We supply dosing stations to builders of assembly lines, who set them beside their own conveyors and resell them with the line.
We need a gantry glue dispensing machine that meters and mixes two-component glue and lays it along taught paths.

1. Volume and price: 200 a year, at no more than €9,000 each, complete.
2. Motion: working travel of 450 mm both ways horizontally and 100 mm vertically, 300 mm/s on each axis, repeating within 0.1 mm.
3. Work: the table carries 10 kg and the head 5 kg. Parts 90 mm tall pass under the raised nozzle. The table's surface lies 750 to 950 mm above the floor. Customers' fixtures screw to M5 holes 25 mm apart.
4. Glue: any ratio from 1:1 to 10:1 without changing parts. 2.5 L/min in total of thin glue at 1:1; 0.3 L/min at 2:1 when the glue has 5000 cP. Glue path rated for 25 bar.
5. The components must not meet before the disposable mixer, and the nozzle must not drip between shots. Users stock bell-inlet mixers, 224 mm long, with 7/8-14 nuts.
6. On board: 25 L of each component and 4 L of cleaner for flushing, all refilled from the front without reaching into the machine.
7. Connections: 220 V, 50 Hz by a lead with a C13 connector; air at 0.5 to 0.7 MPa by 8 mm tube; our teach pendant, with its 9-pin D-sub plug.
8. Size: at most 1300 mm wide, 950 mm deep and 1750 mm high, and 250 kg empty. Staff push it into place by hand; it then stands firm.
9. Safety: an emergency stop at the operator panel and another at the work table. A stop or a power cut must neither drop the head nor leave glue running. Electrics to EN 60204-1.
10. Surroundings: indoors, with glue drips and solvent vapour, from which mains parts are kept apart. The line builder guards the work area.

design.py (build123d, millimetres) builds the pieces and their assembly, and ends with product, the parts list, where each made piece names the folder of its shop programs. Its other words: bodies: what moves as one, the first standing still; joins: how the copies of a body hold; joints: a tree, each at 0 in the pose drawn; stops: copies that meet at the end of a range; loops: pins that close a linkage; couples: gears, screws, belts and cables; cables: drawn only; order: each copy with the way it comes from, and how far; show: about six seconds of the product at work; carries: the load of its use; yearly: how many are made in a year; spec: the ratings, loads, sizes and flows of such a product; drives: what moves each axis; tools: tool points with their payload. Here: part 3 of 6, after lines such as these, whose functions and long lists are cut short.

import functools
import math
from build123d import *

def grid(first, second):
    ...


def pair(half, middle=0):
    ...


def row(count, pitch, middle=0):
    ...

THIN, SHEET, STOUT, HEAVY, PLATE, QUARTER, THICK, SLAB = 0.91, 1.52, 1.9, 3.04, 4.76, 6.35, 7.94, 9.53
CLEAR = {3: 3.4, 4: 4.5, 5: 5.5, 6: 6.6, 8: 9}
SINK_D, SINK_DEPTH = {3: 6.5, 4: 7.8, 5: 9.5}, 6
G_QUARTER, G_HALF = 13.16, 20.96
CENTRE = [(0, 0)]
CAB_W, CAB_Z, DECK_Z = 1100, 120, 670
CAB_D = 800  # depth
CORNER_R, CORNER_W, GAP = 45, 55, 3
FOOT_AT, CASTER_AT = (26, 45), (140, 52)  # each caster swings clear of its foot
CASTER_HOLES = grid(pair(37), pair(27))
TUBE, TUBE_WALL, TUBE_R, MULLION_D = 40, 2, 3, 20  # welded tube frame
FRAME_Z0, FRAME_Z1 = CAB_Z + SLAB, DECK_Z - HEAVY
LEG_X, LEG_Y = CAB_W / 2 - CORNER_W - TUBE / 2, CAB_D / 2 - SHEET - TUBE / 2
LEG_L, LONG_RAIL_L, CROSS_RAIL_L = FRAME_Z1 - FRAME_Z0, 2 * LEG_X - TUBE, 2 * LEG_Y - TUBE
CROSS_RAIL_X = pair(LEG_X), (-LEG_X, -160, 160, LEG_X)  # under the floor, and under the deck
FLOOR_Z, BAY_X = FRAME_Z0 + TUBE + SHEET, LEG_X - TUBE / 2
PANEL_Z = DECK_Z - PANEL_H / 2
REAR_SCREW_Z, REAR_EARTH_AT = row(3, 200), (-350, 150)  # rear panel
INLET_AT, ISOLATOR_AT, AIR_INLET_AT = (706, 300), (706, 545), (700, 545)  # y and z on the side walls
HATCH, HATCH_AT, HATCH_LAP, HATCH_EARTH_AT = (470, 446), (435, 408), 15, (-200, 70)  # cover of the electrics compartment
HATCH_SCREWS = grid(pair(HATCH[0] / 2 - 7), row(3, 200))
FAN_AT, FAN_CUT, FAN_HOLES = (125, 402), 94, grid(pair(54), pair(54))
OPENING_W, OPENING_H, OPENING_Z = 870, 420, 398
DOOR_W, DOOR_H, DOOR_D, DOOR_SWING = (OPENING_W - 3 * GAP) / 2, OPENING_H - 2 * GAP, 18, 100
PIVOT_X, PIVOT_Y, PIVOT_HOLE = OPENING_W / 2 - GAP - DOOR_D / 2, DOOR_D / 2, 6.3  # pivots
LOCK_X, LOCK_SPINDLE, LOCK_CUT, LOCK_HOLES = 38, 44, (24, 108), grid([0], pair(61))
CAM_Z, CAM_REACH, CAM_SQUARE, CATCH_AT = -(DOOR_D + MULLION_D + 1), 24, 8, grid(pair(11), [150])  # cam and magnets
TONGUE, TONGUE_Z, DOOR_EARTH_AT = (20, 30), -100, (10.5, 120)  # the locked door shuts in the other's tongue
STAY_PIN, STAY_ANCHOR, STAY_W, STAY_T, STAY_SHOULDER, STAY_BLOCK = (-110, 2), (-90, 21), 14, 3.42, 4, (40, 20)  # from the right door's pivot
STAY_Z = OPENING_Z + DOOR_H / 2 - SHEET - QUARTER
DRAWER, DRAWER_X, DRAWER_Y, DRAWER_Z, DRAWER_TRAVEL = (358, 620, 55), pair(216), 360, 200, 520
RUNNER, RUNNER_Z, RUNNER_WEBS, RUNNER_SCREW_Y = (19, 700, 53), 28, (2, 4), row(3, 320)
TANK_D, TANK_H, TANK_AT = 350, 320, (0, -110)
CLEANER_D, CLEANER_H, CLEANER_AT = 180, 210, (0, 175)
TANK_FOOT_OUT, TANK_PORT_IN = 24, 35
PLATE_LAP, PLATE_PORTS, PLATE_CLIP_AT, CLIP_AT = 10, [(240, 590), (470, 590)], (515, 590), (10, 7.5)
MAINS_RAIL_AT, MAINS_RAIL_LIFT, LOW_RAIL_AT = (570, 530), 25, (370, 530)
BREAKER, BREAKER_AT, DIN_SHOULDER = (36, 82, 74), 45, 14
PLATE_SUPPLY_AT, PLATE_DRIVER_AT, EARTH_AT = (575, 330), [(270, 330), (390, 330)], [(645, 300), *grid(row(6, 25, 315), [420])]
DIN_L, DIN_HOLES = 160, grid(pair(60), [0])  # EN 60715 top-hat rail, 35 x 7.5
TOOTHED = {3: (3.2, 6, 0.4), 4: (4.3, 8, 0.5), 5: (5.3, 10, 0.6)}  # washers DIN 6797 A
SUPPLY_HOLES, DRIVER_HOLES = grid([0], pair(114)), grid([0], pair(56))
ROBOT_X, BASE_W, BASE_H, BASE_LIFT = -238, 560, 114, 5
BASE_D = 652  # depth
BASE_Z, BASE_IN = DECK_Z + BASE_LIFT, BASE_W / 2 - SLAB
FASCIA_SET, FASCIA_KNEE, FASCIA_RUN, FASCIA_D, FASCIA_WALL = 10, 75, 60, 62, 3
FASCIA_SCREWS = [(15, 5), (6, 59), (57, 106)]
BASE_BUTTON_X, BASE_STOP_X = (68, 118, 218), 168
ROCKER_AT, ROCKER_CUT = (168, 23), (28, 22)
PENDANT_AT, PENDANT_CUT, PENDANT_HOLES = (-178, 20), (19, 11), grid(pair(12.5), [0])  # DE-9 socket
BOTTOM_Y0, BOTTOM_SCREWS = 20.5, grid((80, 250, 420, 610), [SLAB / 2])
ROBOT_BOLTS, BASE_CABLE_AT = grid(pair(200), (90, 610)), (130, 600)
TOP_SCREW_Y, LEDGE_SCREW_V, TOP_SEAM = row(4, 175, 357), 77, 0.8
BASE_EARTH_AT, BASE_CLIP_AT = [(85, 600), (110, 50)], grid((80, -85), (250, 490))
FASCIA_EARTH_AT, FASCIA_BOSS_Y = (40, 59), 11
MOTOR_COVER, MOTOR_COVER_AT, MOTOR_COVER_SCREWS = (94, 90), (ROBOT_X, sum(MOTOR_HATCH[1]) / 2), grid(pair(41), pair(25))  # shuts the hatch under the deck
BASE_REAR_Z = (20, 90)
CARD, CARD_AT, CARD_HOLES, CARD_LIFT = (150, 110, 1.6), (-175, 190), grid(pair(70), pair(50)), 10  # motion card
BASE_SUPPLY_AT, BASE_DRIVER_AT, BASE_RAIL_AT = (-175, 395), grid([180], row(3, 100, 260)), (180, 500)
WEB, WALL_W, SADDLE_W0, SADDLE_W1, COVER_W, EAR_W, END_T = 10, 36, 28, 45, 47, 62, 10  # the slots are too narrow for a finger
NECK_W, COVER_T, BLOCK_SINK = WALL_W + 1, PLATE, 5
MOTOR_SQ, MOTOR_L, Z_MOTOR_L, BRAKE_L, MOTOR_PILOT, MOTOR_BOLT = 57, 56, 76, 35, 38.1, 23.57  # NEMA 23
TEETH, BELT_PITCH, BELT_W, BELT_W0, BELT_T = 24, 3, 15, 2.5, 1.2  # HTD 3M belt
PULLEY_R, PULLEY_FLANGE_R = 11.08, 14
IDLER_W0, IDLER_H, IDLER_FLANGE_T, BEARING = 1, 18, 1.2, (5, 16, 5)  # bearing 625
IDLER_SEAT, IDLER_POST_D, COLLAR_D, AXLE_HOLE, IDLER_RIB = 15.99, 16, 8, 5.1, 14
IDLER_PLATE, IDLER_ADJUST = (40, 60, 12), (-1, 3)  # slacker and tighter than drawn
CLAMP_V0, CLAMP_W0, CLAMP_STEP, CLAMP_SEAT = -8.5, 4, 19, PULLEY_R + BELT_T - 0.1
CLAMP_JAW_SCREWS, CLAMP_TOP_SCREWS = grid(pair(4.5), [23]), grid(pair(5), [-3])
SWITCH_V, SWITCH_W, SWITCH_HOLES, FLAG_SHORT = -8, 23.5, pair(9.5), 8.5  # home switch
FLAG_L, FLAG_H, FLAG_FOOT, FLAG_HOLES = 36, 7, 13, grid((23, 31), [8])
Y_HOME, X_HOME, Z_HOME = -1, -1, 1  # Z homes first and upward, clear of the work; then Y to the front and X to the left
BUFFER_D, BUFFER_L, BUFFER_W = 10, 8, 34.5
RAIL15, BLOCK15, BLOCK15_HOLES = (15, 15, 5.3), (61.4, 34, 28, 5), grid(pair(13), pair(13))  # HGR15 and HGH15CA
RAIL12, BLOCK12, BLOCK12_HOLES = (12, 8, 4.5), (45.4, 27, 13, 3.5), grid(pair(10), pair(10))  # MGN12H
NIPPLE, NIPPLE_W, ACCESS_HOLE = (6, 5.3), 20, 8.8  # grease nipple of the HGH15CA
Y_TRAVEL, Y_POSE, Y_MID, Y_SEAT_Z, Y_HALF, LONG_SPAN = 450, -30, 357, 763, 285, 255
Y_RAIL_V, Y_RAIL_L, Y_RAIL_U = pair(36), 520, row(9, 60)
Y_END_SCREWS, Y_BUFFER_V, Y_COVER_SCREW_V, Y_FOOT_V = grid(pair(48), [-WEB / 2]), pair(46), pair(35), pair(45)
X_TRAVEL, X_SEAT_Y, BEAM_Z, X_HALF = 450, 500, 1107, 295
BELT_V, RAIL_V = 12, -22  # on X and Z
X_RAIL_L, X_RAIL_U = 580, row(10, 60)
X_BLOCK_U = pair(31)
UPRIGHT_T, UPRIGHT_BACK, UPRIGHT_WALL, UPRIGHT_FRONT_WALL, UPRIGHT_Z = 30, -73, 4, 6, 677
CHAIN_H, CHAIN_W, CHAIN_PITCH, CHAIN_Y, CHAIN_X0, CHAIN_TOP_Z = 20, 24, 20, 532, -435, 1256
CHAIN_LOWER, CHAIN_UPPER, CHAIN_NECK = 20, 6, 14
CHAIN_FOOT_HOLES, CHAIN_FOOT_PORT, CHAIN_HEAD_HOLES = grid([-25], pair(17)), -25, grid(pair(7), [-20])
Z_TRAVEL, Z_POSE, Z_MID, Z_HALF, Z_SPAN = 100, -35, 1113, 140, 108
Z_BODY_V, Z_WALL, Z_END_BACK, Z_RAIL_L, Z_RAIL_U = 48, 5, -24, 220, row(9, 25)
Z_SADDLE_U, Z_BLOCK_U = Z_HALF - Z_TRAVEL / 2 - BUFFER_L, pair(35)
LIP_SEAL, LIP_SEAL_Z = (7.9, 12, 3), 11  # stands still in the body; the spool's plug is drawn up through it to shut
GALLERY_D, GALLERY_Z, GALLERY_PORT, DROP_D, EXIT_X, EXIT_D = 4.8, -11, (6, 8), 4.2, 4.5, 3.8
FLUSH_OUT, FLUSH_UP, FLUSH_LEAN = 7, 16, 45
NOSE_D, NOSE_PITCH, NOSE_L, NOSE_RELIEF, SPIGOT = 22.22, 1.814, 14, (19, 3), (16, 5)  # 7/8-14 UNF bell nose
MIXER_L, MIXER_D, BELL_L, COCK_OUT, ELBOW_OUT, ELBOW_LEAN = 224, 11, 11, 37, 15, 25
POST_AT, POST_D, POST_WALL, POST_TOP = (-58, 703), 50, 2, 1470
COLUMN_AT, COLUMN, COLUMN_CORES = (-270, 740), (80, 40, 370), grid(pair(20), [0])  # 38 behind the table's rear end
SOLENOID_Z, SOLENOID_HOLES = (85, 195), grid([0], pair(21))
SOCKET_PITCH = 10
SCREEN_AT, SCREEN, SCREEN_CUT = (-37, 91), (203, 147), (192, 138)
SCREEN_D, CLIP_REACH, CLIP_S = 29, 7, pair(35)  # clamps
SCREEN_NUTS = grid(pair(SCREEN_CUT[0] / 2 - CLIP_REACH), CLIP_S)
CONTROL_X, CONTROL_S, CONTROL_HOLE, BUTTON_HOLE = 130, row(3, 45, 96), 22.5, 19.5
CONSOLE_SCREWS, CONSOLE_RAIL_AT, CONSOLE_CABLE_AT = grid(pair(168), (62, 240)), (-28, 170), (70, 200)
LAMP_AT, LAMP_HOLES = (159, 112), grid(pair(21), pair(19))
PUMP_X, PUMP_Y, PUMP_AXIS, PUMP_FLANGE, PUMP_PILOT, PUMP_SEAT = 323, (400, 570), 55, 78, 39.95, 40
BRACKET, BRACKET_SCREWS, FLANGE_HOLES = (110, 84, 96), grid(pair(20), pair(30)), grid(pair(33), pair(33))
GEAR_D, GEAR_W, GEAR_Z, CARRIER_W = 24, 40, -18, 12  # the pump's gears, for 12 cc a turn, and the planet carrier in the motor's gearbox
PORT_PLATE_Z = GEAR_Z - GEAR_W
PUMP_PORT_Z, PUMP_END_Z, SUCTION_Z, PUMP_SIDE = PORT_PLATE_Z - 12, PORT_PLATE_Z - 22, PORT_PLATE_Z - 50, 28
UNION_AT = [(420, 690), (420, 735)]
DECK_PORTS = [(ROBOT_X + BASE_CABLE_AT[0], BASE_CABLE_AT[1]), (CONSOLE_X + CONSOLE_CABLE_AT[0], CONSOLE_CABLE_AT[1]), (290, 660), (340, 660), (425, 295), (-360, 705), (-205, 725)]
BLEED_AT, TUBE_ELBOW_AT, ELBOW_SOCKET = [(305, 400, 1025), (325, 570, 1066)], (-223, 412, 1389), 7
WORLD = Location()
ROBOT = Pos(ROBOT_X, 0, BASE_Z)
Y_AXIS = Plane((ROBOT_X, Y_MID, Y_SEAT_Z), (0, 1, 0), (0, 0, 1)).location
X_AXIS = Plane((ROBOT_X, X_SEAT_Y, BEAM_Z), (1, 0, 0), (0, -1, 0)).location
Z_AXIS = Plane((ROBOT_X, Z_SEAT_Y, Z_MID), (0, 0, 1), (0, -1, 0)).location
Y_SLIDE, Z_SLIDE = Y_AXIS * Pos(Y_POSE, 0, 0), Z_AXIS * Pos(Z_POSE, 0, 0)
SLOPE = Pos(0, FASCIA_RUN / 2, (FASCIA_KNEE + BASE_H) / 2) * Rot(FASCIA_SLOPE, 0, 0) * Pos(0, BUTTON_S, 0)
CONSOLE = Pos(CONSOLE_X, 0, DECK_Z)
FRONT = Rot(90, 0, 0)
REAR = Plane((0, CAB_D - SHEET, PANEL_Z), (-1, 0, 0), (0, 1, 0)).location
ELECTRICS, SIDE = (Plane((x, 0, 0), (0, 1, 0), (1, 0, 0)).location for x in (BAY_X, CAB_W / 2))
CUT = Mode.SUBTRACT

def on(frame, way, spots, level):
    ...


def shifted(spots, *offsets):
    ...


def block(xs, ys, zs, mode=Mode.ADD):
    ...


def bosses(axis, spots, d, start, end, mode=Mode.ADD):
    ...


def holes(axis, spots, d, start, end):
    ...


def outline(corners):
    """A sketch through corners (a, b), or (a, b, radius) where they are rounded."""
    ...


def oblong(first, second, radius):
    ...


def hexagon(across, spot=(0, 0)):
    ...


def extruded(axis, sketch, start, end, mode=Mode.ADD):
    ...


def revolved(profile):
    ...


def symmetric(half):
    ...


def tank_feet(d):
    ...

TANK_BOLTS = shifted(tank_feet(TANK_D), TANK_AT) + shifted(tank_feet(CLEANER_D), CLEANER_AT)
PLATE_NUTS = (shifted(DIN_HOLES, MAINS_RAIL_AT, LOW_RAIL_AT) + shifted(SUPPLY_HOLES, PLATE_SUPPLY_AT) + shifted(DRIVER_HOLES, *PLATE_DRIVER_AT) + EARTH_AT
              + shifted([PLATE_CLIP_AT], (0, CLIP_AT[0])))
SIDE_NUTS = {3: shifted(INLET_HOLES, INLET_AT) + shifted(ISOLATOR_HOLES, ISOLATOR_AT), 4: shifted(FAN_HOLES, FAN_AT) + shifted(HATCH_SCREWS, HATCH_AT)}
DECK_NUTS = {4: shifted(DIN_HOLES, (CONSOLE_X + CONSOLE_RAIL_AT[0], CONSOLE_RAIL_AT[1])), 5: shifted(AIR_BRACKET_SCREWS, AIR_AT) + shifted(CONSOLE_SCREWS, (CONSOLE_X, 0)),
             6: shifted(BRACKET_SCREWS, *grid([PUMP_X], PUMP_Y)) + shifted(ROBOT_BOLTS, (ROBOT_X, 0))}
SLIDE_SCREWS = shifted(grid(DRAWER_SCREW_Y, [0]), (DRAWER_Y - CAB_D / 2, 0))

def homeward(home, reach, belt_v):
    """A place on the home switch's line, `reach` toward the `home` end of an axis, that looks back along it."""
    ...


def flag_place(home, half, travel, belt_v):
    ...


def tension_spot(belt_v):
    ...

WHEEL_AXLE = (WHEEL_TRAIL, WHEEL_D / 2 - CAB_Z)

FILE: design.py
def make_power_supply():
    with BuildPart() as p:
        block(pair(57.5), pair(107.5), (0, 30))
        block(pair(46), (93, 108), (16, 30), CUT)
        bosses("Z", grid(row(9, 9.5), [100]), 6, 16, 18)
        block(pair(46), (93, 107.5), (23.5, 25))  # terminal cover
        holes("Z", [(15, -55)], 56, 28, 30)  # fan
        block(pair(12), pair(120), (0, 2))
        holes("Z", SUPPLY_HOLES, CLEAR[4], 0, 2)
    return p.part


def make_stepper_driver():
    with BuildPart() as p:
        block(pair(33), pair(59), (0, 4))
        block(pair(33), pair(50), (4, 34))
        for ends in ((-44, -8), (8, 44)):
            block((33, 43), ends, (10, 24))  # plug-in terminals: power and motor, signals
        for x in row(5, 6, -14):
            block(pair(1, x), pair(36), (32, 34), CUT)
        holes("Z", DRIVER_HOLES, CLEAR[4], 0, 4)
    return p.part


def make_earth_lug():
    with BuildPart() as p:
        extruded("Z", oblong(pair(4.5), (-4.5, 14), 3), 0, 1)
        holes("Z", CENTRE, 4.3, 0, 1)
    return p.part


def make_rocker_bezel():
    half_w, half_h = (size / 2 - 0.1 for size in ROCKER_CUT)
    with BuildPart() as p:
        extruded("Z", oblong(pair(16), pair(12.5), 1), 0, 2.5)
        extruded("Z", oblong(pair(half_w), pair(half_h), 2.5), -20, 0)
        extruded("Y", outline(symmetric([(half_w, -9), (half_w + 0.6, -FASCIA_WALL - 0.05)])), -4, 4)
        block(pair(12.5), pair(9), (-12, 3), CUT)
        for x, y in grid(pair(5), pair(5)):
            block(pair(0.4, x), pair(3, y), (-28, -20))
    return p.part


def make_rocker():
    with BuildPart() as p:
        extruded("Y", outline([(-11, -12), (11, -12), (11, 7), (0, 4), (-11, 3.5)]), -8.5, 8.5)
    return p.part


def make_pendant_socket():
    with BuildPart() as p:
        extruded("Z", oblong(pair(15.5), pair(6.3), 1.5), 0, 1)
        extruded("Z", outline([(-7, -4, 2), (7, -4, 2), (8.4, 4, 2), (-8.4, 4, 2)]), -12, 7)
        holes("Z", grid(row(5, 2.77), [1.4]) + grid(row(4, 2.77), [-1.4]), 1.2, 2, 7)
        holes("Z", PENDANT_HOLES, 3.2, 0, 1)
    return p.part


def make_metal_button():
    with BuildPart() as p:
        revolved([(0, -30), (8, -30), (8, -18), (9.5, -18), (9.5, 0), (11, 0), (11, 1), (9.5, 2.2), (7.5, 2.2), (7.5, 1), (7, 1), (7, 3), (0, 3)])
    return p.part


def make_control_body():
    with BuildPart() as p:
        revolved([(0, -42), (10, -42), (10, -16), (11, -16), (11, 0), (14.5, 0), (14.5, 7), (13, 10), (0, 10)])
    return p.part


def make_stop_head():
    with BuildPart() as p:
        revolved([(0, 0), (10, 0), (10, 8), (19.5, 8), (19.5, 18, 3), (10, 21), (9, 20), (0, 20)])
    return p.part


def make_start_cap():
    with BuildPart() as p:
        revolved([(0, 0), (11, 0), (11, 4, 1.5), (0, 4)])
    return p.part


def make_selector_knob():
    with BuildPart() as p:
        bosses("Z", CENTRE, 24, 0, 4)
        extruded("Z", oblong(pair(13), pair(4), 3), 4, 16)
    return p.part


def make_legend_plate():
    with BuildPart() as p:
        extruded("Z", outline([(-14.5, -29.5, 4), (14.5, -29.5, 4), (14.5, 14.5, 14), (-14.5, 14.5, 14)]), 0, 2)
        holes("Z", CENTRE, CONTROL_HOLE, 0, 2)
        block(pair(11), (-27, -17), (1.4, 2), CUT)
    return p.part


def make_stop_guard():
    with BuildPart() as p:
        revolved([(CONTROL_HOLE / 2, 0), (25, 0, 3), (25, 42), (22.5, 42), (22.5, 2), (CONTROL_HOLE / 2, 2)])
        extruded("X", outline([(-26, 24), (-16, 24), (-8, 16), (8, 16), (21, 42), (-26, 42)]), -26, 26, CUT)
    return p.part


def make_touchscreen():
    with BuildPart() as p:
        extruded("Z", oblong(pair(SCREEN[0] / 2), pair(SCREEN[1] / 2), 4), 0, 7)
        chamfer(p.edges().group_by(Axis.Z)[-1], 2)
        extruded("Z", oblong(pair(SCREEN_CUT[0] / 2 - 0.3), pair(SCREEN_CUT[1] / 2 - 0.3), 2), -SCREEN_D, 0)
        holes("Z", SCREEN_NUTS, 4, -SCREEN_D, 9 - SCREEN_D)
        block(pair(93), pair(49, -2), (5.5, 7), CUT)
    return p.part


def make_screen_mask():
    with BuildPart() as p:
        block(pair(93), pair(49, -2), (5.5, 6.6))
        block(pair(78), pair(44, -2), (5.5, 6.6), CUT)
    return p.part


def make_screen_glass():
    with BuildPart() as p:
        block(pair(78), pair(44, -2), (5.5, 6.3))
    return p.part


def make_lamp_stand():
    with BuildPart() as p:
        extruded("Z", oblong(pair(28), pair(25), 8), 0, 6)
        extruded("Y", outline(symmetric([(26, 6), (12, 28)])), -13, 13)
        holes("Z", LAMP_HOLES, CLEAR[3], 0, 6)
        bosses("Y", [(0, 43)], 44, -14, 14)  # folding knuckle
        bosses("Y", [(0, 43)], 14, -17, 17)
        extruded("Y", hexagon(6, (0, 43)), -17, -13, CUT)
        revolved([(0, 60), (10, 60), (10, 100), (14, 104), (14, 112), (24, 114, 3), (24, 157), (0, 157)])
        holes("Y", [(0, 97)], 5, -11, -7)  # the pole's set screw
        block(pair(16), (-25, -17), (124, 142), CUT)
    return p.part


def make_lamp_buzzer():
    with BuildPart() as p:
        bosses("Z", CENTRE, 48, 124, 142)
        block(pair(16), (-25, -17), (124, 142), Mode.INTERSECT)
    return p.part


def make_lamp_lens():
    with BuildPart() as p:
        revolved([(20.5, 157), (22.5, 157), (22, 237, 4), (0, 237), (0, 235), (20, 235, 2)])
    return p.part


# ---------------------------------------------------------------- bought for the axes
def stepper_case(top, length):
    extruded("Z", oblong(pair(MOTOR_SQ / 2), pair(MOTOR_SQ / 2), 4), top - length, top)
    for x, y in grid(pair(MOTOR_SQ / 2), pair(MOTOR_SQ / 2)):
        extruded("Z", oblong(pair(9.5, x), pair(9.5, y), 4), top - length, top - 5, CUT)
    block((-MOTOR_SQ / 2 - 7, 0), pair(8), (top - length + 2, top - length + 12))  # keyed socket


def make_stepper(brake):
    with BuildPart() as p:
        stepper_case(0, Z_MOTOR_L if brake else MOTOR_L)
        bosses("Z", CENTRE, MOTOR_PILOT, 0, 1.6)
        if brake:
            bosses("Z", CENTRE, 54, -Z_MOTOR_L - BRAKE_L, -Z_MOTOR_L)
        holes("Z", grid(pair(MOTOR_BOLT), pair(MOTOR_BOLT)), CLEAR[4], -5, 0)
        holes("Z", CENTRE, 8.1, -53, 2)
        holes("Z", CENTRE, 35.6, -43.1, -11.9)
    return p.part


def make_rotor():
    with BuildPart() as p:
        revolved([(0, -52), (4, -52), (4, -43), (17.5, -43), (17.5, -12), (4, -12), (4, 23.5), (3.5, 24), (0, 24)])
        block((3.5, 5), pair(4), (3, 24), CUT)
    return p.part


def pulley_teeth(low, high):
    with Locations((0, 0, (low + high) / 2)):
        with PolarLocations(PULLEY_R - 0.3, TEETH, 180 / TEETH):
            Cylinder(0.95, high - low, mode=CUT)


def make_idler():
    seat, rib, lip, race = IDLER_SEAT / 2, IDLER_RIB / 2, IDLER_FLANGE_T, BEARING[2]
    with BuildPart() as p:
        revolved([(seat + 0.4, 0), (PULLEY_FLANGE_R, 0), (PULLEY_FLANGE_R, lip), (PULLEY_R, lip), (PULLEY_R, IDLER_H - lip), (PULLEY_FLANGE_R, IDLER_H - lip),
                  (PULLEY_FLANGE_R, IDLER_H), (seat + 0.4, IDLER_H), (seat, IDLER_H - 0.4), (seat, IDLER_H - race), (rib, IDLER_H - race), (rib, race), (seat, race), (seat, 0.4)])
        pulley_teeth(lip, IDLER_H - lip)
    return p.part


def make_pulley():
    low, high = BELT_W0 - 0.5, BELT_W0 + BELT_W + 0.5
    with BuildPart() as p:
        revolved([(4, -7), (9, -7), (9, low - 1), (PULLEY_FLANGE_R, low - 1), (PULLEY_FLANGE_R, low), (PULLEY_R, low), (PULLEY_R, high), (PULLEY_FLANGE_R, high), (PULLEY_FLANGE_R, high + 1), (4, high + 1)])
        pulley_teeth(low, high)
        holes("X", [(0, -3)], 4, 0, 9)
    return p.part


def make_belt(span):
    with BuildPart() as p:
        with BuildSketch():
            SlotCenterToCenter(2 * span, 2 * (PULLEY_R + BELT_T))
            SlotCenterToCenter(2 * span, 2 * PULLEY_R, mode=CUT)
        extrude(amount=BELT_W)
    return p.part


def rail_section(size, play=0):
    half, height = size[0] / 2 + play, size[1]
    return outline(symmetric([(half, 0), (half, 0.5 * height), (half - 0.1 * height, 0.6 * height), (half - 0.1 * height, 0.7 * height), (half, 0.8 * height), (half, height + play)]))


def make_rail(size, length, pitches, screw):
    with BuildPart() as p:
        extruded("X", rail_section(size), *pair(length / 2))
        holes("Z", grid(pitches, [0]), CLEAR[screw], 0, size[1])
        holes("Z", grid(pitches, [0]), 1.5 * screw + 1.5, size[1] - size[2], size[1])
    return p.part


def make_guide_block(size, rail, spots, screw):
    length, width, height, thread = size
    with BuildPart() as p:
        block(pair(0.34 * length), pair(width / 2), (0.3 * rail[1], height))
        block(pair(length / 2), pair(width / 2 - 0.5), (0.3 * rail[1], height - 0.8))  # ball returns and wipers
        extruded("X", rail_section(rail, 0.03), -length, length, CUT)
        if size == BLOCK15:
            bosses("X", [(0, NIPPLE_W)], NIPPLE[0], -length / 2 - NIPPLE[1], -length / 2)
        holes("Z", spots, screw, height - thread, height)
    return p.part


def make_home_switch():
    with BuildPart() as p:
        block((0, 3), pair(13), pair(3.5))
        block((0, 14), pair(6.7), pair(3.5))
        block((3.5, 14), pair(2.5), pair(4), CUT)
        holes("X", grid(SWITCH_HOLES, [0]), 3.2, 0, 3)
    return p.part


def make_buffer():
    with BuildPart() as p:
        revolved([(2, 0), (BUFFER_D / 2, 0), (BUFFER_D / 2, BUFFER_L, 1), (0, BUFFER_L), (0, 5), (2, 5)])
    return p.part


def make_pendant_hook():
    with BuildPart() as p:
        with BuildLine(Plane.YZ) as bow:
            ThreePointArc((0, 1), (-11, 17), (2, 32))
        with BuildSketch(Plane(bow.line @ 0, z_dir=bow.line % 0)):
            Circle(1.5)
        sweep()
        split(bisect_by=Plane.XY)
        revolved([(0, -6), (2, -6), (2, 0), (4.5, 0), (4.5, 3), (0, 3)])
    return p.part


def chain_cheeks(x, start, inner):
    """The pair of side plates about a pivot at x: inner ones carry the pins, outer ones the eyes."""
    half = CHAIN_W / 2
    for side in (-1, 1):
        span = (side * (half - 3.2), side * (half - 1.7)) if inner else (side * (half - 1.5), side * half)
        block((start, x), span, pair(CHAIN_H / 2))
        bosses("Y", [(x, 0)], CHAIN_H - 6, *span)
        bosses("Y", [(x, 0)], 5, span[0], side * (half - 1 if inner else half), Mode.ADD if inner else CUT)


def make_chain_link():
    with BuildPart() as p:
        block(pair(2.5, CHAIN_PITCH / 2), pair(CHAIN_W / 2), pair(CHAIN_H / 2))
        block((0, CHAIN_PITCH), pair(CHAIN_W / 2 - 3.2), pair(CHAIN_H / 2 - 2), CUT)
        chain_cheeks(0, CHAIN_PITCH / 2, False)
        chain_cheeks(CHAIN_PITCH, CHAIN_PITCH / 2, True)
    return p.part


def make_chain_foot():
    half = CHAIN_H / 2
    with BuildPart() as p:
        extruded("Y", outline([(-44, -half), (-7.5, -half), (-7.5, half), (-16, half), (-44, 3 - half)]), *pair(CHAIN_W / 2))
        block(pair(6, CHAIN_FOOT_PORT), pair(21), (-half, 3 - half))
        block((-38, 0), pair(CHAIN_W / 2 - 3.2), pair(half), CUT)
        chain_cheeks(0, -10, True)
        holes("Z", CHAIN_FOOT_HOLES, CLEAR[3], -half, half)
    return p.part


def make_chain_head():
    with BuildPart() as p:
        block((0, 3), pair(CHAIN_W / 2), (-25, 0))
        block((0, CHAIN_NECK - 7.5), pair(CHAIN_W / 2), pair(CHAIN_H / 2))
        block((0, CHAIN_NECK), pair(CHAIN_W / 2 - 3.2), pair(CHAIN_H / 2 - 2), CUT)
        chain_cheeks(CHAIN_NECK, 3, True)
        holes("X", CHAIN_HEAD_HOLES, CLEAR[3], 0, 3)
    return p.part


# ---------------------------------------------------------------- bought for glue and air
def make_inlet_cock():
    with BuildPart() as p:
        bosses("X", CENTRE, G_QUARTER, -9, 0)
        extruded("X", hexagon(17), 0, 8)
        bosses("X", CENTRE, 13, 8, 58)
        bosses("X", CENTRE, 7, 58, 72)  # stem
        extruded("X", hexagon(19), COCK_OUT - 13, COCK_OUT + 13)
        bosses("Z", [(COCK_OUT, 0)], 12, 0, 58)
        extruded("Z", hexagon(14, (COCK_OUT, 0)), 16, 30)  # swivel nut of the hose
        holes("X", CENTRE, 6, -9, COCK_OUT + 4)
        holes("Z", [(COCK_OUT, 0)], 5.5, 0, 58)
    return p.part


def make_cock_knob():
    with BuildPart() as p:
        revolved([(0, 72), (3.5, 72), (3.5, 58), (10, 58, 2), (10, 80, 3), (0, 80)])
    return p.part


def make_air_elbow():
    with BuildPart() as p:
        bosses("X", CENTRE, 5, -4, 0)
        extruded("X", hexagon(8), 0, 5)
        bosses("X", CENTRE, 7, 5, ELBOW_OUT)
        bosses("Z", [(ELBOW_OUT, 0)], 10, -5, 16)
        bosses("X", CENTRE, 2.5, ELBOW_OUT, ELBOW_OUT + 8)  # throttle needle and its knob
        bosses("X", CENTRE, 5, ELBOW_OUT + 8, ELBOW_OUT + 11)
        holes("X", CENTRE, 2.4, -4, ELBOW_OUT)
        holes("Z", [(ELBOW_OUT, 0)], 6, -2, 16)
    return p.part


def make_lip_seal():
    bore, outside, height = LIP_SEAL[0] / 2, LIP_SEAL[1] / 2, LIP_SEAL[2] - 0.2
    with BuildPart() as p:
        revolved([(bore + 0.3, 0), (outside, 0), (outside, height - 0.6), (outside - 0.2, height), (outside - 0.6, height), (outside - 0.6, 1.4),
                  (bore + 0.6, 1.4), (bore + 0.6, height), (bore + 0.2, height), (bore, height - 0.4), (bore, 0.5)])
    return p.part


def make_flush_valve():
    with BuildPart() as p:
        bosses("X", CENTRE, GALLERY_PORT[0], -5, 0)
        extruded("X", hexagon(9), 0, FLUSH_OUT + 4.5)
        bosses("Z", [(FLUSH_OUT, 0)], 8, 0, FLUSH_UP)
        holes("Z", [(FLUSH_OUT, 0)], 4, 6, FLUSH_UP)
    return p.part


def make_gallery_plug():
    with BuildPart() as p:
        bosses("X", CENTRE, GALLERY_PORT[0], -5, 0)
        bosses("X", CENTRE, 9, 0, 2.5)
        extruded("X", hexagon(3), 0, 2.5, CUT)
    return p.part


def make_tube_elbow():
    with BuildPart() as p:
        block(pair(5), pair(5), pair(5))
        for axis in "XZ":
            bosses(axis, CENTRE, 9, -15, 0)
            bosses(axis, CENTRE, 10, -18, -15)
            holes(axis, CENTRE, 4, -18, -ELBOW_SOCKET)
            holes(axis, CENTRE, 2.5, -18, 2)
    return p.part


def make_mixer_tube():
    r = MIXER_D / 2
    with BuildPart() as p:
        revolved([(SPIGOT[0] / 2, 0), (9.7, 0), (9.7, -BELL_L), (r, -BELL_L), (r, 24 - MIXER_L), (1.6, -MIXER_L), (0.9, -MIXER_L), (r - 1.3, 24 - MIXER_L), (r - 1.3, 1 - BELL_L), (SPIGOT[0] / 2, 4 - BELL_L)])
    return p.part


def make_mixer_element():
    r, count = MIXER_D / 2 - 1.35, 21
    step = (MIXER_L - 24 - BELL_L) / count
    with BuildPart() as p:
        for k in range(count):
            block(*(pair(r), pair(0.6))[::1 if k % 2 else -1], (k * step, (k + 1) * step + 0.5))
    return p.part


def make_mixer_nut():
    with BuildPart() as p:
        revolved([(5.8, -15), (11, -15), (14, -11), (14, 12), (NOSE_D / 2, 12), (NOSE_D / 2, -2), (9.9, -2), (9.9, -BELL_L), (5.8, -BELL_L)])
        with PolarLocations(15, 12):
            Cylinder(1.6, 40, mode=CUT)
    return p.part


def make_regulator():
    with BuildPart() as p:
        bosses("Z", CENTRE, G_QUARTER, -8, 0)
        extrude(hexagon(17), 15)
        extruded("Y", oblong(pair(18), (15, 55), 9), -16, 16)
        extruded("Y", hexagon(34, (0, 35)), -52, -22)  # knob
        bosses("Y", [(0, 35)], 28, -22, -16)
        bosses("X", [(0, 35)], 11, -28, -18)
        bosses("X", [(0, 35)], 41, -52, -28)  # gauge
        holes("X", [(0, 35)], 36, -52, -50)
        holes("Z", CENTRE, G_QUARTER, 45, 55)
        holes("Z", CENTRE, 6, -8, 55)
    return p.part


def make_slide_valve():
    with BuildPart() as p:
        revolved([(3, -8), (G_QUARTER / 2, -8), (G_QUARTER / 2, 0), (8, 0), (8, 60), (6.5, 60), (6.5, 70), (3, 70)])
        extruded("Z", hexagon(19), 0, 14)
        holes("Z", CENTRE, 6, -8, 70)
    return p.part


def make_slide_sleeve():
    with BuildPart() as p:
        revolved([(8, 14), (14, 14, 2), (14, 24), (12.5, 26), (12.5, 42), (14, 44), (14, 54, 2), (8, 54)])
    return p.part


def branch(height, ways):
    """A G1/4 stem that ends in a row of push-in sockets for 6 mm tube."""
    sockets = grid([0], row(ways, SOCKET_PITCH))
    revolved([(0, -8), (G_QUARTER / 2, -8), (G_QUARTER / 2, 0), (7, 0), (7, height - 10), (0, height - 10)])
    extruded("Z", hexagon(15), 0, 7)
    extruded("Z", oblong(pair(5.5), pair(ways * SOCKET_PITCH / 2 + 0.5), 5), height - 11, height)
    holes("Z", CENTRE, 6, -8, height - 7)
    holes("Y", [(0, height - 8)], 4, sockets[0][1], sockets[-1][1])
    holes("Z", sockets, 6, height - 8, height)


def make_air_fitting():
    with BuildPart() as p:
        branch(20, 3)
    return p.part


def make_air_inlet():
    with BuildPart() as p:
        revolved([(4, -22), (7, -22), (7, -12), (9.5, -12), (9.5, 0), (7, 0), (7, 22), (4, 22)])
        extrude(hexagon(22), 6)
        holes("Z", CENTRE, 8, -22, 22)
    return p.part


def make_air_cock():
    with BuildPart() as p:
        branch(31, 2)
        bosses("X", [(0, 15.5)], 2.8, 5, 14)  # stem
    return p.part


def make_air_cock_handle():
    with BuildPart() as p:
        extruded("Y", outline([(7, 12), (15, 12), (22, 8), (22, 24), (15, 19), (7, 19)]), -2.5, 2.5)
        holes("X", [(0, 15.5)], 2.8, 5, 14)
    return p.part


def make_solenoid_valve():
    with BuildPart() as p:
        block(pair(13.5), pair(28), (0, 18))
        extruded("Z", oblong(pair(11), (28, 72), 2), 0, 22)  # coil
        bosses("Z", [(6, -7), (6, 7), (-8, 0)], 10, 18, 30)  # push-in fittings
        holes("Z", SOLENOID_HOLES, 3.3, 0, 18)
    return p.part


def pump_flange(width):
    extruded("Z", oblong(pair(PUMP_FLANGE / 2), pair(PUMP_FLANGE / 2), 5), -8, 0)
    bosses("Z", CENTRE, PUMP_PILOT, 0, 3)
    holes("Z", FLANGE_HOLES, CLEAR[5], -8, 0)
    holes("Z", CENTRE, 12.1, GEAR_Z, 3)
    holes("Z", CENTRE, GEAR_D + 0.2, GEAR_Z - width - 0.1, GEAR_Z + 0.1)


def make_gear_pump():
    with BuildPart() as p:
        extruded("Z", oblong(pair(27), pair(27), 8), PUMP_END_Z, -8)
        for z0, z1 in ((GEAR_Z, -7), (PORT_PLATE_Z, GEAR_Z - 1), (PUMP_END_Z, PORT_PLATE_Z - 1)):  # front, centre and port plates
            extruded("Z", oblong(pair(PUMP_SIDE), pair(PUMP_SIDE), 9), z0, z1)
        bosses("Z", CENTRE, 24, SUCTION_Z - 12, PUMP_END_Z)
        extruded("Z", hexagon(30), PUMP_END_Z - 14, PUMP_END_Z - 2)
        bosses("Y", [(0, SUCTION_Z)], 20, 0, 36)  # suction elbow
        extruded("Y", hexagon(27, (0, SUCTION_Z)), 15, 28)
        bosses("Y", [(0, PUMP_PORT_Z)], 19, 0, 44)  # delivery
        for side in (-1, 1):
            holes("X", [(0, PUMP_PORT_Z)], G_QUARTER, side * PUMP_SIDE, side * (PUMP_SIDE - 11))  # gauge port, and the bypass from delivery to suction
        holes("Y", [(0, -13)], 3, -PUMP_SIDE, -10)  # the shaft seal weeps here, over the tray
        pump_flange(GEAR_W)
    return p.part


def make_relief_valve():
    with BuildPart() as p:
        bosses("Z", CENTRE, G_QUARTER, -9, 0)
        extrude(hexagon(19), 10)
        bosses("Z", CENTRE, 18, 10, 32)
        extruded("Z", hexagon(13), 32, 40)  # sealed cap over the setting screw
    return p.part


def make_pressure_sensor():
    with BuildPart() as p:
        bosses("Z", CENTRE, G_QUARTER, -9, 0)
        extrude(hexagon(19), 8)
        bosses("Z", CENTRE, 18, 8, 30)
        bosses("Z", CENTRE, 12, 30, 40)  # keyed M12 socket
    return p.part


def make_hose_union():
    with BuildPart() as p:
        revolved([(3.75, -26), (6, -26), (6, -12), (9.5, -12), (9.5, 0), (11, 0), (11, 34), (3.75, 34)])
        extrude(hexagon(24), 8)
        holes("Z", CENTRE, 7.5, -26, 34)
    return p.part


def make_pump_motor():
    with BuildPart() as p:
        bosses("Z", CENTRE, 56, -52, -8)
        stepper_case(-52, Z_MOTOR_L)
        pump_flange(CARRIER_W)
    return p.part


def make_pump_shaft(width):
    with BuildPart() as p:
        revolved([(0, GEAR_Z - width), (GEAR_D / 2, GEAR_Z - width), (GEAR_D / 2, GEAR_Z), (6, GEAR_Z), (6, 45), (5, 46), (0, 46)])
        block(pair(6), (5, 6), (26, 46), CUT)
    return p.part


def make_coupling():
    half = [(6, 27), (15, 27, 1), (15, 8), (13, 8)]
    with BuildPart() as p:
        revolved(half + [(c[0], -c[1], *c[2:]) for c in reversed(half)])
        holes("Y", grid([0], pair(18)), 5, 0, 15)
    return p.part


def make_bleed_bend():
    with BuildPart() as p:
        extruded("Y", oblong(pair(15), (-10, 10), 7), -11, 11)
        for x, lean in ((-11, 24), (11, -12)):
            with Locations(Pos(x, 0, -14) * Rot(0, lean, 0)):
                Cylinder(10, 28)
        extruded("Z", hexagon(12, (-4, 0)), 9, 18)
        bosses("Z", [(-4, 0)], 6, 18, 24)
    return p.part


# ---------------------------------------------------------------- where every copy stands
AT, SCREWS, CLINCHED = {}, {}, {}
CAP, BUTTON, GRUB = "ISO4762", "ISO7380", "ISO4026"


def screws(name, standard, d, length, places):
    SCREWS[name], AT[name] = (standard, d, length), places


def clinch(name, d, sheet, places):
    CLINCHED[name], AT[name] = (d, sheet), places

def bond(name, screw, *picks):
    """A toothed washer under some of a cover's screws earths it through its coat"""
    AT[name] = [AT[screw][k] for k in picks]
    for k in picks:
        AT[screw][k] = AT[screw][k] * Pos(0, 0, TOOTHED[SCREWS[screw][1]][2])


def each(frames, way, spots, level):
    return [place for frame in frames for place in on(frame, way, spots, level)]


def lifted(frames, *levels):
    return [frame * Pos(0, 0, level) for frame in frames for level in levels]


# Cabinet
FRONT_Y, REAR_Y = pair(LEG_Y, CAB_D / 2)
RAIL_Z, FRAME_MID = (FRAME_Z0 + TUBE / 2, FRAME_Z1 - TUBE / 2), FRAME_Z0 + LEG_L / 2
CORNERS = [(-1, -1), (1, -1), (1, 1), (-1, 1)]
inset = lambda sx, sy, spot, z: Pos(sx * (CAB_W / 2 - spot[0]), CAB_D / 2 + sy * (CAB_D / 2 - spot[1]), z)
AT["Corner plate"] = [inset(sx, sy, (0, 0), CAB_Z + SLAB / 2) * Rot(90 + 90 * sy, 90 + 90 * sx, 0) for sx, sy in CORNERS]
AT["Corner post"] = [inset(sx, sy, (0, 0), FRAME_Z0) * Rot(0, 0, 90 * k) for k, (sx, sy) in enumerate(CORNERS)]
AT["Front leg"] = on(WORLD, "+Z", grid(pair(LEG_X), [FRONT_Y]), FRAME_MID)
AT["Rear leg"] = on(WORLD, "+Z", grid(pair(LEG_X), [REAR_Y]), FRAME_MID)
AT["Long rail"] = on(WORLD, "+X", [(y, z) for z in RAIL_Z for y in (FRONT_Y, REAR_Y)], 0)
AT["Cross rail"] = on(WORLD, "+Y", [(x, z) for z, xs in zip(RAIL_Z, CROSS_RAIL_X) for x in xs], CAB_D / 2)
AT["Mullion"] = [Pos(0, DOOR_D + MULLION_D / 2, FRAME_MID)]
AT["Deck"] = [Pos(0, 0, FRAME_Z1)]
AT["Motor cover"] = [Pos(*MOTOR_COVER_AT, FRAME_Z1)]
AT["Floor"] = [Pos(0, 0, FLOOR_Z - SHEET)]
AT["Post doubler"], AT["Column doubler"] = [Pos(*POST_AT, FRAME_Z1)], [Pos(*COLUMN_AT, FRAME_Z1)]
clinch("Plate nut", 4, "Electrics plate", on(ELECTRICS, "-Z", PLATE_NUTS, -SHEET))
clinch("Inlet nut", 3, "Right side", on(SIDE, "-Z", SIDE_NUTS[3], -SHEET))
clinch("Side nut", 4, "Right side", on(SIDE, "-Z", SIDE_NUTS[4], -SHEET))
for size, spots in DECK_NUTS.items():
    clinch(f"Deck nut M{size}", size, "Deck", on(WORLD, "-Z", spots, FRAME_Z1))
AT["Front surround"] = [Pos(0, SHEET, PANEL_Z) * FRONT]
AT["Left side"] = [Pos(-CAB_W / 2, CAB_D / 2, FRAME_Z0)]
AT["Right side"] = [Pos(CAB_W / 2, CAB_D / 2, FRAME_Z0)]
AT["Rear panel"] = [REAR]
AT["Electrics plate"], AT["Side hatch"] = [ELECTRICS], [SIDE * Pos(HATCH_AT)]
AT["Plate grommet"] = on(ELECTRICS, "+Z", PLATE_PORTS, -SHEET)
AT["Grommet"] = on(WORLD, "+Z", DECK_PORTS, FRAME_Z1)
AT["Caster plate"] = AT["Caster fork"] = [inset(sx, sy, CASTER_AT, CAB_Z) * Rot(0, 0, 90 + 90 * sx) for sx, sy in CORNERS]
AT["Caster wheel"] = each(AT["Caster fork"], "+Y", [WHEEL_AXLE], 0)
AT["Foot"] = AT["Foot pad"] = [inset(sx, sy, FOOT_AT, 0) for sx, sy in CORNERS]
AT["Foot nut"] = lifted(AT["Foot"], 33)
AT["Foot lock nut"] = lifted(AT["Foot"], CAB_Z - 6)
AT["Filter fan"] = on(WORLD, "+X", [FAN_AT], CAB_W / 2)
AT["Mains inlet"] = [SIDE * Pos(INLET_AT)]
AT["Isolator"] = AT["Isolator knob"] = [SIDE * Pos(ISOLATOR_AT)]
AT["Air inlet"] = on(WORLD, "-X", [AIR_INLET_AT], -CAB_W / 2)
screws("Caster screw", BUTTON, 8, 12, each(AT["Caster fork"], "-Z", CASTER_HOLES, -3))
screws("Rear panel screw", BUTTON, 4, 12, on(REAR, "+Z", grid(pair(LEG_X), REAR_SCREW_Z), SHEET))
screws("Hatch screw", BUTTON, 4, 8, each(AT["Side hatch"], "+Z", HATCH_SCREWS, SHEET))
screws("Fan screw", CAP, 4, 16, each(AT["Filter fan"], "+Z", FAN_HOLES, 16 - SINK_DEPTH))
screws("Inlet screw", BUTTON, 3, 8, on(SIDE, "+Z", SIDE_NUTS[3], 3))
screws("Motor cover screw", BUTTON, 3, 6, each(AT["Motor cover"], "-Z", MOTOR_COVER_SCREWS, -SHEET))

# Doors
SILL_Z, LINTEL_Z = pair(OPENING_H / 2, OPENING_Z)
PIVOTS = grid(pair(PIVOT_X), [PIVOT_Y])
AT["Hinge lug"] = [Pos(x, y, z) * Rot(0, 180 * (x < 0), 0) for x, y in PIVOTS for z in (SILL_Z - QUARTER / 2, LINTEL_Z + QUARTER / 2)]
AT["Pivot washer"] = on(WORLD, "+Z", PIVOTS, SILL_Z)
AT["Pivot screw"] = on(WORLD, "+Z", PIVOTS, SILL_Z + 5) + on(WORLD, "-Z", PIVOTS, LINTEL_Z - 5)
AT["Left door"] = on(WORLD, "+Y", [(-(DOOR_W + GAP) / 2, OPENING_Z)], 0)
AT["Right door"] = on(WORLD, "+Y", [((DOOR_W + GAP) / 2, OPENING_Z)], 0)
AT["Door magnet"] = each(AT["Mullion"], "-Y", CATCH_AT, -MULLION_D / 2)
AT["Rivet nut"] = on(REAR, "-Z", grid(pair(LEG_X), REAR_SCREW_Z), 0) + each(AT["Mullion"], "+Y", CATCH_AT, -MULLION_D / 2)
AT["Door tongue"] = [Pos(-TONGUE[0] / 2, DOOR_D, OPENING_Z + TONGUE_Z)]
AT["Stay lug"], AT["Stay block"] = (on(WORLD, "+Z", grid(pair(PIVOT_X + x), [PIVOT_Y + y]), STAY_Z) for x, y in (STAY_PIN, STAY_ANCHOR))
AT["Door stay"] = [Plane(lug.position, anchor.position - lug.position, (0, 0, 1)).location * Pos(0, 0, -STAY_SHOULDER) for lug, anchor in zip(AT["Stay lug"], AT["Stay block"])]
AT["Stay screw"] = each(AT["Stay lug"] + AT["Stay block"], "-Z", CENTRE, -STAY_SHOULDER)
AT["Lock body"] = [Pos(LOCK_X, 0, OPENING_Z) * FRONT]
AT["Lock handle"] = each(AT["Lock body"], "+Z", [(0, LOCK_SPINDLE)], 0)
AT["Lock cam"] = lifted(AT["Lock handle"], CAM_Z)
screws("Lock screw", BUTTON, 4, 6, each(AT["Lock body"], "-Z", LOCK_HOLES, -SHEET))
screws("Cam screw", BUTTON, 5, 10, each(AT["Lock cam"], "-Z", CENTRE, -HEAVY))

# Drawers and tanks
AT["Drawer"] = on(WORLD, "+Z", grid(DRAWER_X, [DRAWER_Y]), DRAWER_Z)
RUNNER_SEATS = [(Pos(x + side * (DRAWER[0] / 2 + RUNNER[0]), CAB_D / 2, DRAWER_Z + RUNNER_Z), 90 + 90 * side) for x, side in grid(DRAWER_X, (-1, 1))]
AT["Runner bearer"] = [seat * Rot(0, 0, turn) for seat, turn in RUNNER_SEATS]
AT["Runner"] = AT["Runner slide"] = [seat * Rot(0, turn, 0) for seat, turn in RUNNER_SEATS]
clinch("Bearer nut", 5, "Runner bearer", each(AT["Runner"], "-X", grid(RUNNER_SCREW_Y, [0]), -STOUT))
clinch("Drawer nut", 6, "Drawer", each(AT["Drawer"], "-Z", TANK_BOLTS, 0))
screws("Runner screw", BUTTON, 5, 8, each(AT["Runner"], "+X", grid(RUNNER_SCREW_Y, [0]), RUNNER_WEBS[0]))
screws("Drawer screw", BUTTON, 5, 8, each(AT["Runner"], "+X", SLIDE_SCREWS, RUNNER[0] + SHEET))
AT["Glue tank"] = [place * Rot(0, 0, 90) for place in each(AT["Drawer"], "+Z", [TANK_AT], SHEET)]
AT["Cleaner tank"] = on(AT["Drawer"][0], "+Z", [CLEANER_AT], SHEET)
LIDS = [(place * Pos(0, 0, height + 16), d / 2 - TANK_PORT_IN) for name, d, height in (("Glue tank", TANK_D, TANK_H), ("Cleaner tank", CLEANER_D, CLEANER_H)) for place in AT[name]]
OUTLETS = [lid * Pos(port, 0, 0) * Rot(0, 0, turn) for (lid, port), turn in zip(LIDS, (90, 90, 180))]
AT["Tank valve"], AT["Cleaner valve"], AT["Tank regulator"] = OUTLETS[:2], OUTLETS[2:], [lid for lid, _ in LIDS]
PROBES = [lid * Pos(-port, 0, 0) for lid, port in LIDS]
AT["Level switch"], AT["Cleaner level switch"] = PROBES[:2], PROBES[2:]
screws("Tank screw", CAP, 6, 10, each(AT["Glue tank"], "+Z", tank_feet(TANK_D), 4) + each(AT["Cleaner tank"], "+Z", tank_feet(CLEANER_D), 4))

# Electrics: on the cabinet's plate, in the robot base, under the console
BASE_FLOOR = ROBOT * Pos(0, 0, SLAB)
AT["Rail standoff"] = on(ELECTRICS, "+Z", shifted(DIN_HOLES, MAINS_RAIL_AT), 0)
MAINS_RAIL, BASE_RAIL, CONSOLE_RAIL, LOW_RAIL = AT["DIN rail"] = [
    ELECTRICS * Pos(*MAINS_RAIL_AT, MAINS_RAIL_LIFT), BASE_FLOOR * Pos(BASE_RAIL_AT), CONSOLE * Pos(CONSOLE_RAIL_AT), ELECTRICS * Pos(LOW_RAIL_AT)]
AT["Breaker"], AT["Terminal block"] = [MAINS_RAIL * Pos(BREAKER_AT, 0, 0)], [MAINS_RAIL * Pos(-25, 0, 0)]
AT["Contactor"] = [LOW_RAIL * Pos(-35, 0, 0), BASE_RAIL]
AT["Fuse block"] = [LOW_RAIL * Pos(35, 0, 0), BASE_RAIL * Pos(-46, 0, 0)]
AT["PLC"], AT["Safety relay"] = [CONSOLE_RAIL * Pos(-12, 0, 0)], [CONSOLE_RAIL * Pos(66, 0, 0)]
AT["Power supply"] = [ELECTRICS * Pos(PLATE_SUPPLY_AT), BASE_FLOOR * Pos(BASE_SUPPLY_AT)]
AT["Stepper driver"] = on(ELECTRICS, "+Z", PLATE_DRIVER_AT, 0) + [place * Rot(0, 0, 90) for place in on(BASE_FLOOR, "+Z", BASE_DRIVER_AT, 0)]
DOOR_STUDS = [(DOOR_EARTH_AT[0], OPENING_Z + DOOR_EARTH_AT[1])]
AT["Earth stud"] = (on(WORLD, "+X", DOOR_STUDS, GAP - OPENING_W / 2) + on(WORLD, "-X", DOOR_STUDS, OPENING_W / 2 - GAP) + on(REAR, "-Z", [REAR_EARTH_AT], SHEET)
                    + each(AT["Side hatch"], "-Z", [HATCH_EARTH_AT], SHEET))
AT["Earth washer"] = (lifted(AT["Earth stud"], SHEET) + on(BASE_FLOOR, "+Z", BASE_EARTH_AT, 0)  # each bites through the coat under its lug
                      + [place * Rot(0, 0, -90) for place in on(ROBOT, "+Y", [FASCIA_EARTH_AT], FASCIA_BOSS_Y)] + on(ELECTRICS, "+Z", EARTH_AT, 0))
AT["Earth lug"] = lifted(AT["Earth washer"], TOOTHED[4][2])
AT["Cable clip"] = [ELECTRICS * Pos(PLATE_CLIP_AT)] + [place * Rot(0, 0, 90) for place in on(BASE_FLOOR, "+Z", BASE_CLIP_AT, 0)]
AT["Standoff"] = on(BASE_FLOOR, "+Z", shifted(CARD_HOLES, CARD_AT), 0)
AT["Motion card"] = on(BASE_FLOOR, "+Z", [CARD_AT], CARD_LIFT)
screws("DIN rail screw", BUTTON, 4, 8, each(AT["DIN rail"], "+Z", DIN_HOLES, 1))
screws("Supply screw", CAP, 4, 8, each(AT["Power supply"], "+Z", SUPPLY_HOLES, 2))
screws("Driver screw", CAP, 4, 10, each(AT["Stepper driver"], "+Z", DRIVER_HOLES, 4))
AT["Earth nut"] = lifted(AT["Earth lug"][:4], 1)
screws("Earth screw", CAP, 4, 8, lifted(AT["Earth lug"][4:], 1))
screws("Clip screw", BUTTON, 4, 8, each(AT["Cable clip"], "+Z", [(0, CLIP_AT[0])], 2))
screws("Card screw", BUTTON, 3, 6, each(AT["Motion card"], "+Z", CARD_HOLES, CARD[2]))

# Robot base
AT["Bottom plate"] = AT["Fascia"] = [ROBOT]
AT["Base spacer"] = on(ROBOT, "+Z", ROBOT_BOLTS, -BASE_LIFT)
AT["Cheek"] = on(ROBOT, "+Z", grid(pair(BASE_IN + SLAB / 2), [0]), 0)
AT["Top cover"] = [ROBOT * Pos(0, 0, BASE_H - SHEET / 2) * Rot(0, turn, 0) for turn in (180, 0)]
AT["Base back"] = [ROBOT * Pos(0, BASE_D, 0) * FRONT]
AT["Rocker bezel"] = AT["Rocker"] = on(ROBOT, "-Y", [ROCKER_AT], FASCIA_SET)
AT["Pendant socket"] = on(ROBOT, "-Y", [PENDANT_AT], FASCIA_SET)
AT["Metal button"] = on(ROBOT * SLOPE, "+Z", grid(BASE_BUTTON_X, [0]), 0)
AT["Panel nut"] = each(AT["Metal button"], "-Z", CENTRE, -FASCIA_WALL) + each(AT["Air inlet"], "-Z", CENTRE, -SHEET) + on(WORLD, "-Z", UNION_AT, FRAME_Z1)
AT["Stop guard"] = on(ROBOT * SLOPE, "+Z", [(BASE_STOP_X, 0)], 0)
both_sides = lambda frame, spots, half: on(frame, "-X", spots, -half) + on(frame, "+X", spots, half)
AT["Robot washer"] = on(BASE_FLOOR, "+Z", ROBOT_BOLTS, 0)
screws("Robot bolt", CAP, 6, 25, lifted(AT["Robot washer"], 1.6))
screws("Cheek screw", BUTTON, 5, 20, both_sides(ROBOT, BOTTOM_SCREWS, BASE_W / 2))
screws("Fascia screw", BUTTON, 4, 20, both_sides(ROBOT, FASCIA_SCREWS, BASE_W / 2))
screws("Top cover screw", BUTTON, 3, 8, on(ROBOT, "+Z", grid(pair(LEDGE_SCREW_V) + pair(BASE_IN + SLAB / 2), TOP_SCREW_Y), BASE_H))
screws("Base back screw", BUTTON, 4, 10, on(ROBOT, "+Y", grid(pair(BASE_IN + SLAB / 2), BASE_REAR_Z), BASE_D + SHEET))
screws("Socket screw", BUTTON, 3, 6, each(AT["Pendant socket"], "+Z", PENDANT_HOLES, 1))
bond("Cheek washer", "Cheek screw", 3, 7)
bond("Top cover washer", "Top cover screw", 11, 15)
bond("Base back washer", "Base back screw", 0)

# The three belt drives, in the order Y, X, Z
FRAMES, SLIDES = (Y_AXIS, X_AXIS, Z_AXIS), (Y_SLIDE, X_AXIS, Z_SLIDE)
BELT_VS, SPANS, HALVES, TRAVELS = (0, BELT_V, BELT_V), (LONG_SPAN, LONG_SPAN, Z_SPAN), (Y_HALF, X_HALF, Z_HALF), (Y_TRAVEL, X_TRAVEL, Z_TRAVEL)
DRIVE_ENDS = [frame * Pos(span, v, 0) for frame, span, v in zip(FRAMES, SPANS, BELT_VS)]
IDLE_ENDS = [frame * Pos(-span, v, 0) for frame, span, v in zip(FRAMES, SPANS, BELT_VS)]
AT["Stepper"] = AT["Stepper rotor"] = lifted(DRIVE_ENDS[:2], -WEB)
AT["Brake stepper"] = [DRIVE_ENDS[2] * Pos(0, 0, -WEB) * Rot(0, 0, 90)]
AT["Brake stepper rotor"] = lifted(DRIVE_ENDS[2:], -WEB)
AT["Pulley"] = DRIVE_ENDS
AT["Long belt"] = [Y_AXIS * Pos(0, 0, BELT_W0), X_AXIS * Pos(0, BELT_V, BELT_W0)]
AT["Short belt"] = [Z_AXIS * Pos(0, BELT_V, BELT_W0)]
AT["Idler"] = lifted(IDLE_ENDS, IDLER_W0)
AT["Bearing inner"] = AT["Bearing outer"] = lifted(AT["Idler"], 0, IDLER_H - BEARING[2])
AT["Idler spacer"] = lifted(AT["Idler"], BEARING[2])
AT["Idler post"] = AT["Idler plate"] = lifted(IDLE_ENDS, -WEB)
CLAMPS = [slide * Pos(0, v, 0) for slide, v in zip(SLIDES, BELT_VS)]
AT["Belt clamp"], AT["X belt clamp"] = CLAMPS[::2], CLAMPS[1:2]
AT["Clamp jaw"] = [place * Pos(0, CLAMP_SEAT, 0) for place in CLAMPS]
HOMES = Y_HOME, X_HOME, Z_HOME
AT["Home flag"] = lifted([slide * flag_place(*axis) for slide, *axis in zip(SLIDES, HOMES, HALVES, TRAVELS, BELT_VS)], SADDLE_W0)
AT["Home switch"] = lifted([frame * homeward(*axis) for frame, *axis in zip(FRAMES, HOMES, HALVES, BELT_VS)], SWITCH_W)
BUFFER_SPOTS = grid(Y_BUFFER_V, [BUFFER_W]), [(0, BUFFER_W)], [(0, BUFFER_W)]
AT["Buffer"] = [place for frame, spots, half in zip(FRAMES, BUFFER_SPOTS, HALVES) for place in on(frame, "+X", spots, -half) + on(frame, "-X", spots, half)]
screws("Motor screw", CAP, 4, 12, each(DRIVE_ENDS, "-Z", grid(pair(MOTOR_BOLT), pair(MOTOR_BOLT)), -WEB - 5))
screws("Pulley screw", GRUB, 4, 5, each(DRIVE_ENDS, "+X", [(0, -3)], 8.5))
screws("Idler axle", CAP, 5, 40, lifted(AT["Idler"], IDLER_H))
screws("Idler plate screw", CAP, 4, 20, each(AT["Idler plate"], "-Z", grid([0], pair(MOTOR_BOLT)), -IDLER_PLATE[2]))
screws("Tension screw", CAP, 4, 30, on(Y_AXIS, "-X", tension_spot(0), -Y_HALF - END_T) + on(Z_AXIS, "-X", tension_spot(BELT_V), -Z_HALF - END_T))
screws("X tension screw", CAP, 4, 35, on(X_AXIS, "-X", tension_spot(BELT_V), -X_HALF - UPRIGHT_WALL))
screws("Jaw screw", BUTTON, 3, 10, each(AT["Clamp jaw"], "+Y", CLAMP_JAW_SCREWS, HEAVY))
screws("X clamp screw", CAP, 4, 30, each(AT["X belt clamp"], "-Z", CLAMP_TOP_SCREWS, CLAMP_W0 + SINK_DEPTH))
screws("Clamp screw", CAP, 4, 20, each(AT["Belt clamp"], "+Z", CLAMP_TOP_SCREWS, SADDLE_W1 - SINK_DEPTH))
screws("Flag screw", BUTTON, 3, 6, each(AT["Home flag"], "-Z", FLAG_HOLES, -THIN))
screws("Switch screw", CAP, 3, 8, each(AT["Home switch"], "+X", grid(SWITCH_HOLES, [0]), 3))
screws("Buffer screw", BUTTON, 4, 14, both_sides(Y_AXIS, BUFFER_SPOTS[0], Y_HALF + END_T) + both_sides(Z_AXIS, BUFFER_SPOTS[2], Z_HALF + END_T))
screws("X buffer screw", BUTTON, 4, 8, both_sides(X_AXIS, BUFFER_SPOTS[1], X_HALF + UPRIGHT_WALL))

# Guides
AT["Y rail"] = on(Y_AXIS, "+Z", grid([0], Y_RAIL_V), 0)
AT["X rail"] = on(X_AXIS, "+Z", [(0, RAIL_V)], 0)
AT["Z rail"] = on(Z_AXIS, "+Z", [(0, RAIL_V)], 0)
AT["Y block"] = on(Y_SLIDE, "+Z", grid([0], Y_RAIL_V), 0)
AT["X block"] = [X_AXIS * Pos(u, RAIL_V, 0) * Rot(0, 0, turn) for u, turn in zip(X_BLOCK_U, (0, 180))]  # nipples outward
AT["Z block"] = on(Z_SLIDE, "+Z", grid(Z_BLOCK_U, [RAIL_V]), 0)
screws("Y rail screw", CAP, 4, 16, each(AT["Y rail"], "+Z", grid(Y_RAIL_U, [0]), RAIL15[1] - RAIL15[2]))
screws("X rail screw", CAP, 4, 16, each(AT["X rail"], "+Z", grid(X_RAIL_U, [0]), RAIL15[1] - RAIL15[2]))
screws("Z rail screw", CAP, 3, 10, each(AT["Z rail"], "+Z", grid(Z_RAIL_U, [0]), RAIL12[1] - RAIL12[2]))
screws("Y block screw", CAP, 4, 16, each(AT["Y block"], "+Z", BLOCK15_HOLES, SADDLE_W1 - BLOCK_SINK))
screws("X block screw", CAP, 4, 16, each(AT["X block"], "+Z", BLOCK15_HOLES, SADDLE_W1 - BLOCK_SINK))
screws("Z block screw", CAP, 3, 30, each(AT["Z block"], "+Z", BLOCK12_HOLES, SADDLE_W1 - BLOCK_SINK))

# Y axis
AT["Y bed"], AT["Y saddle"] = [Y_AXIS], [Y_SLIDE]
AT["Y end plate"] = on(Y_AXIS, "+Z", grid(pair(Y_HALF + END_T / 2), [0]), 0)
AT["Y cover"] = lifted([Y_AXIS], COVER_W)
AT["Table"] = lifted([Y_SLIDE], EAR_W)
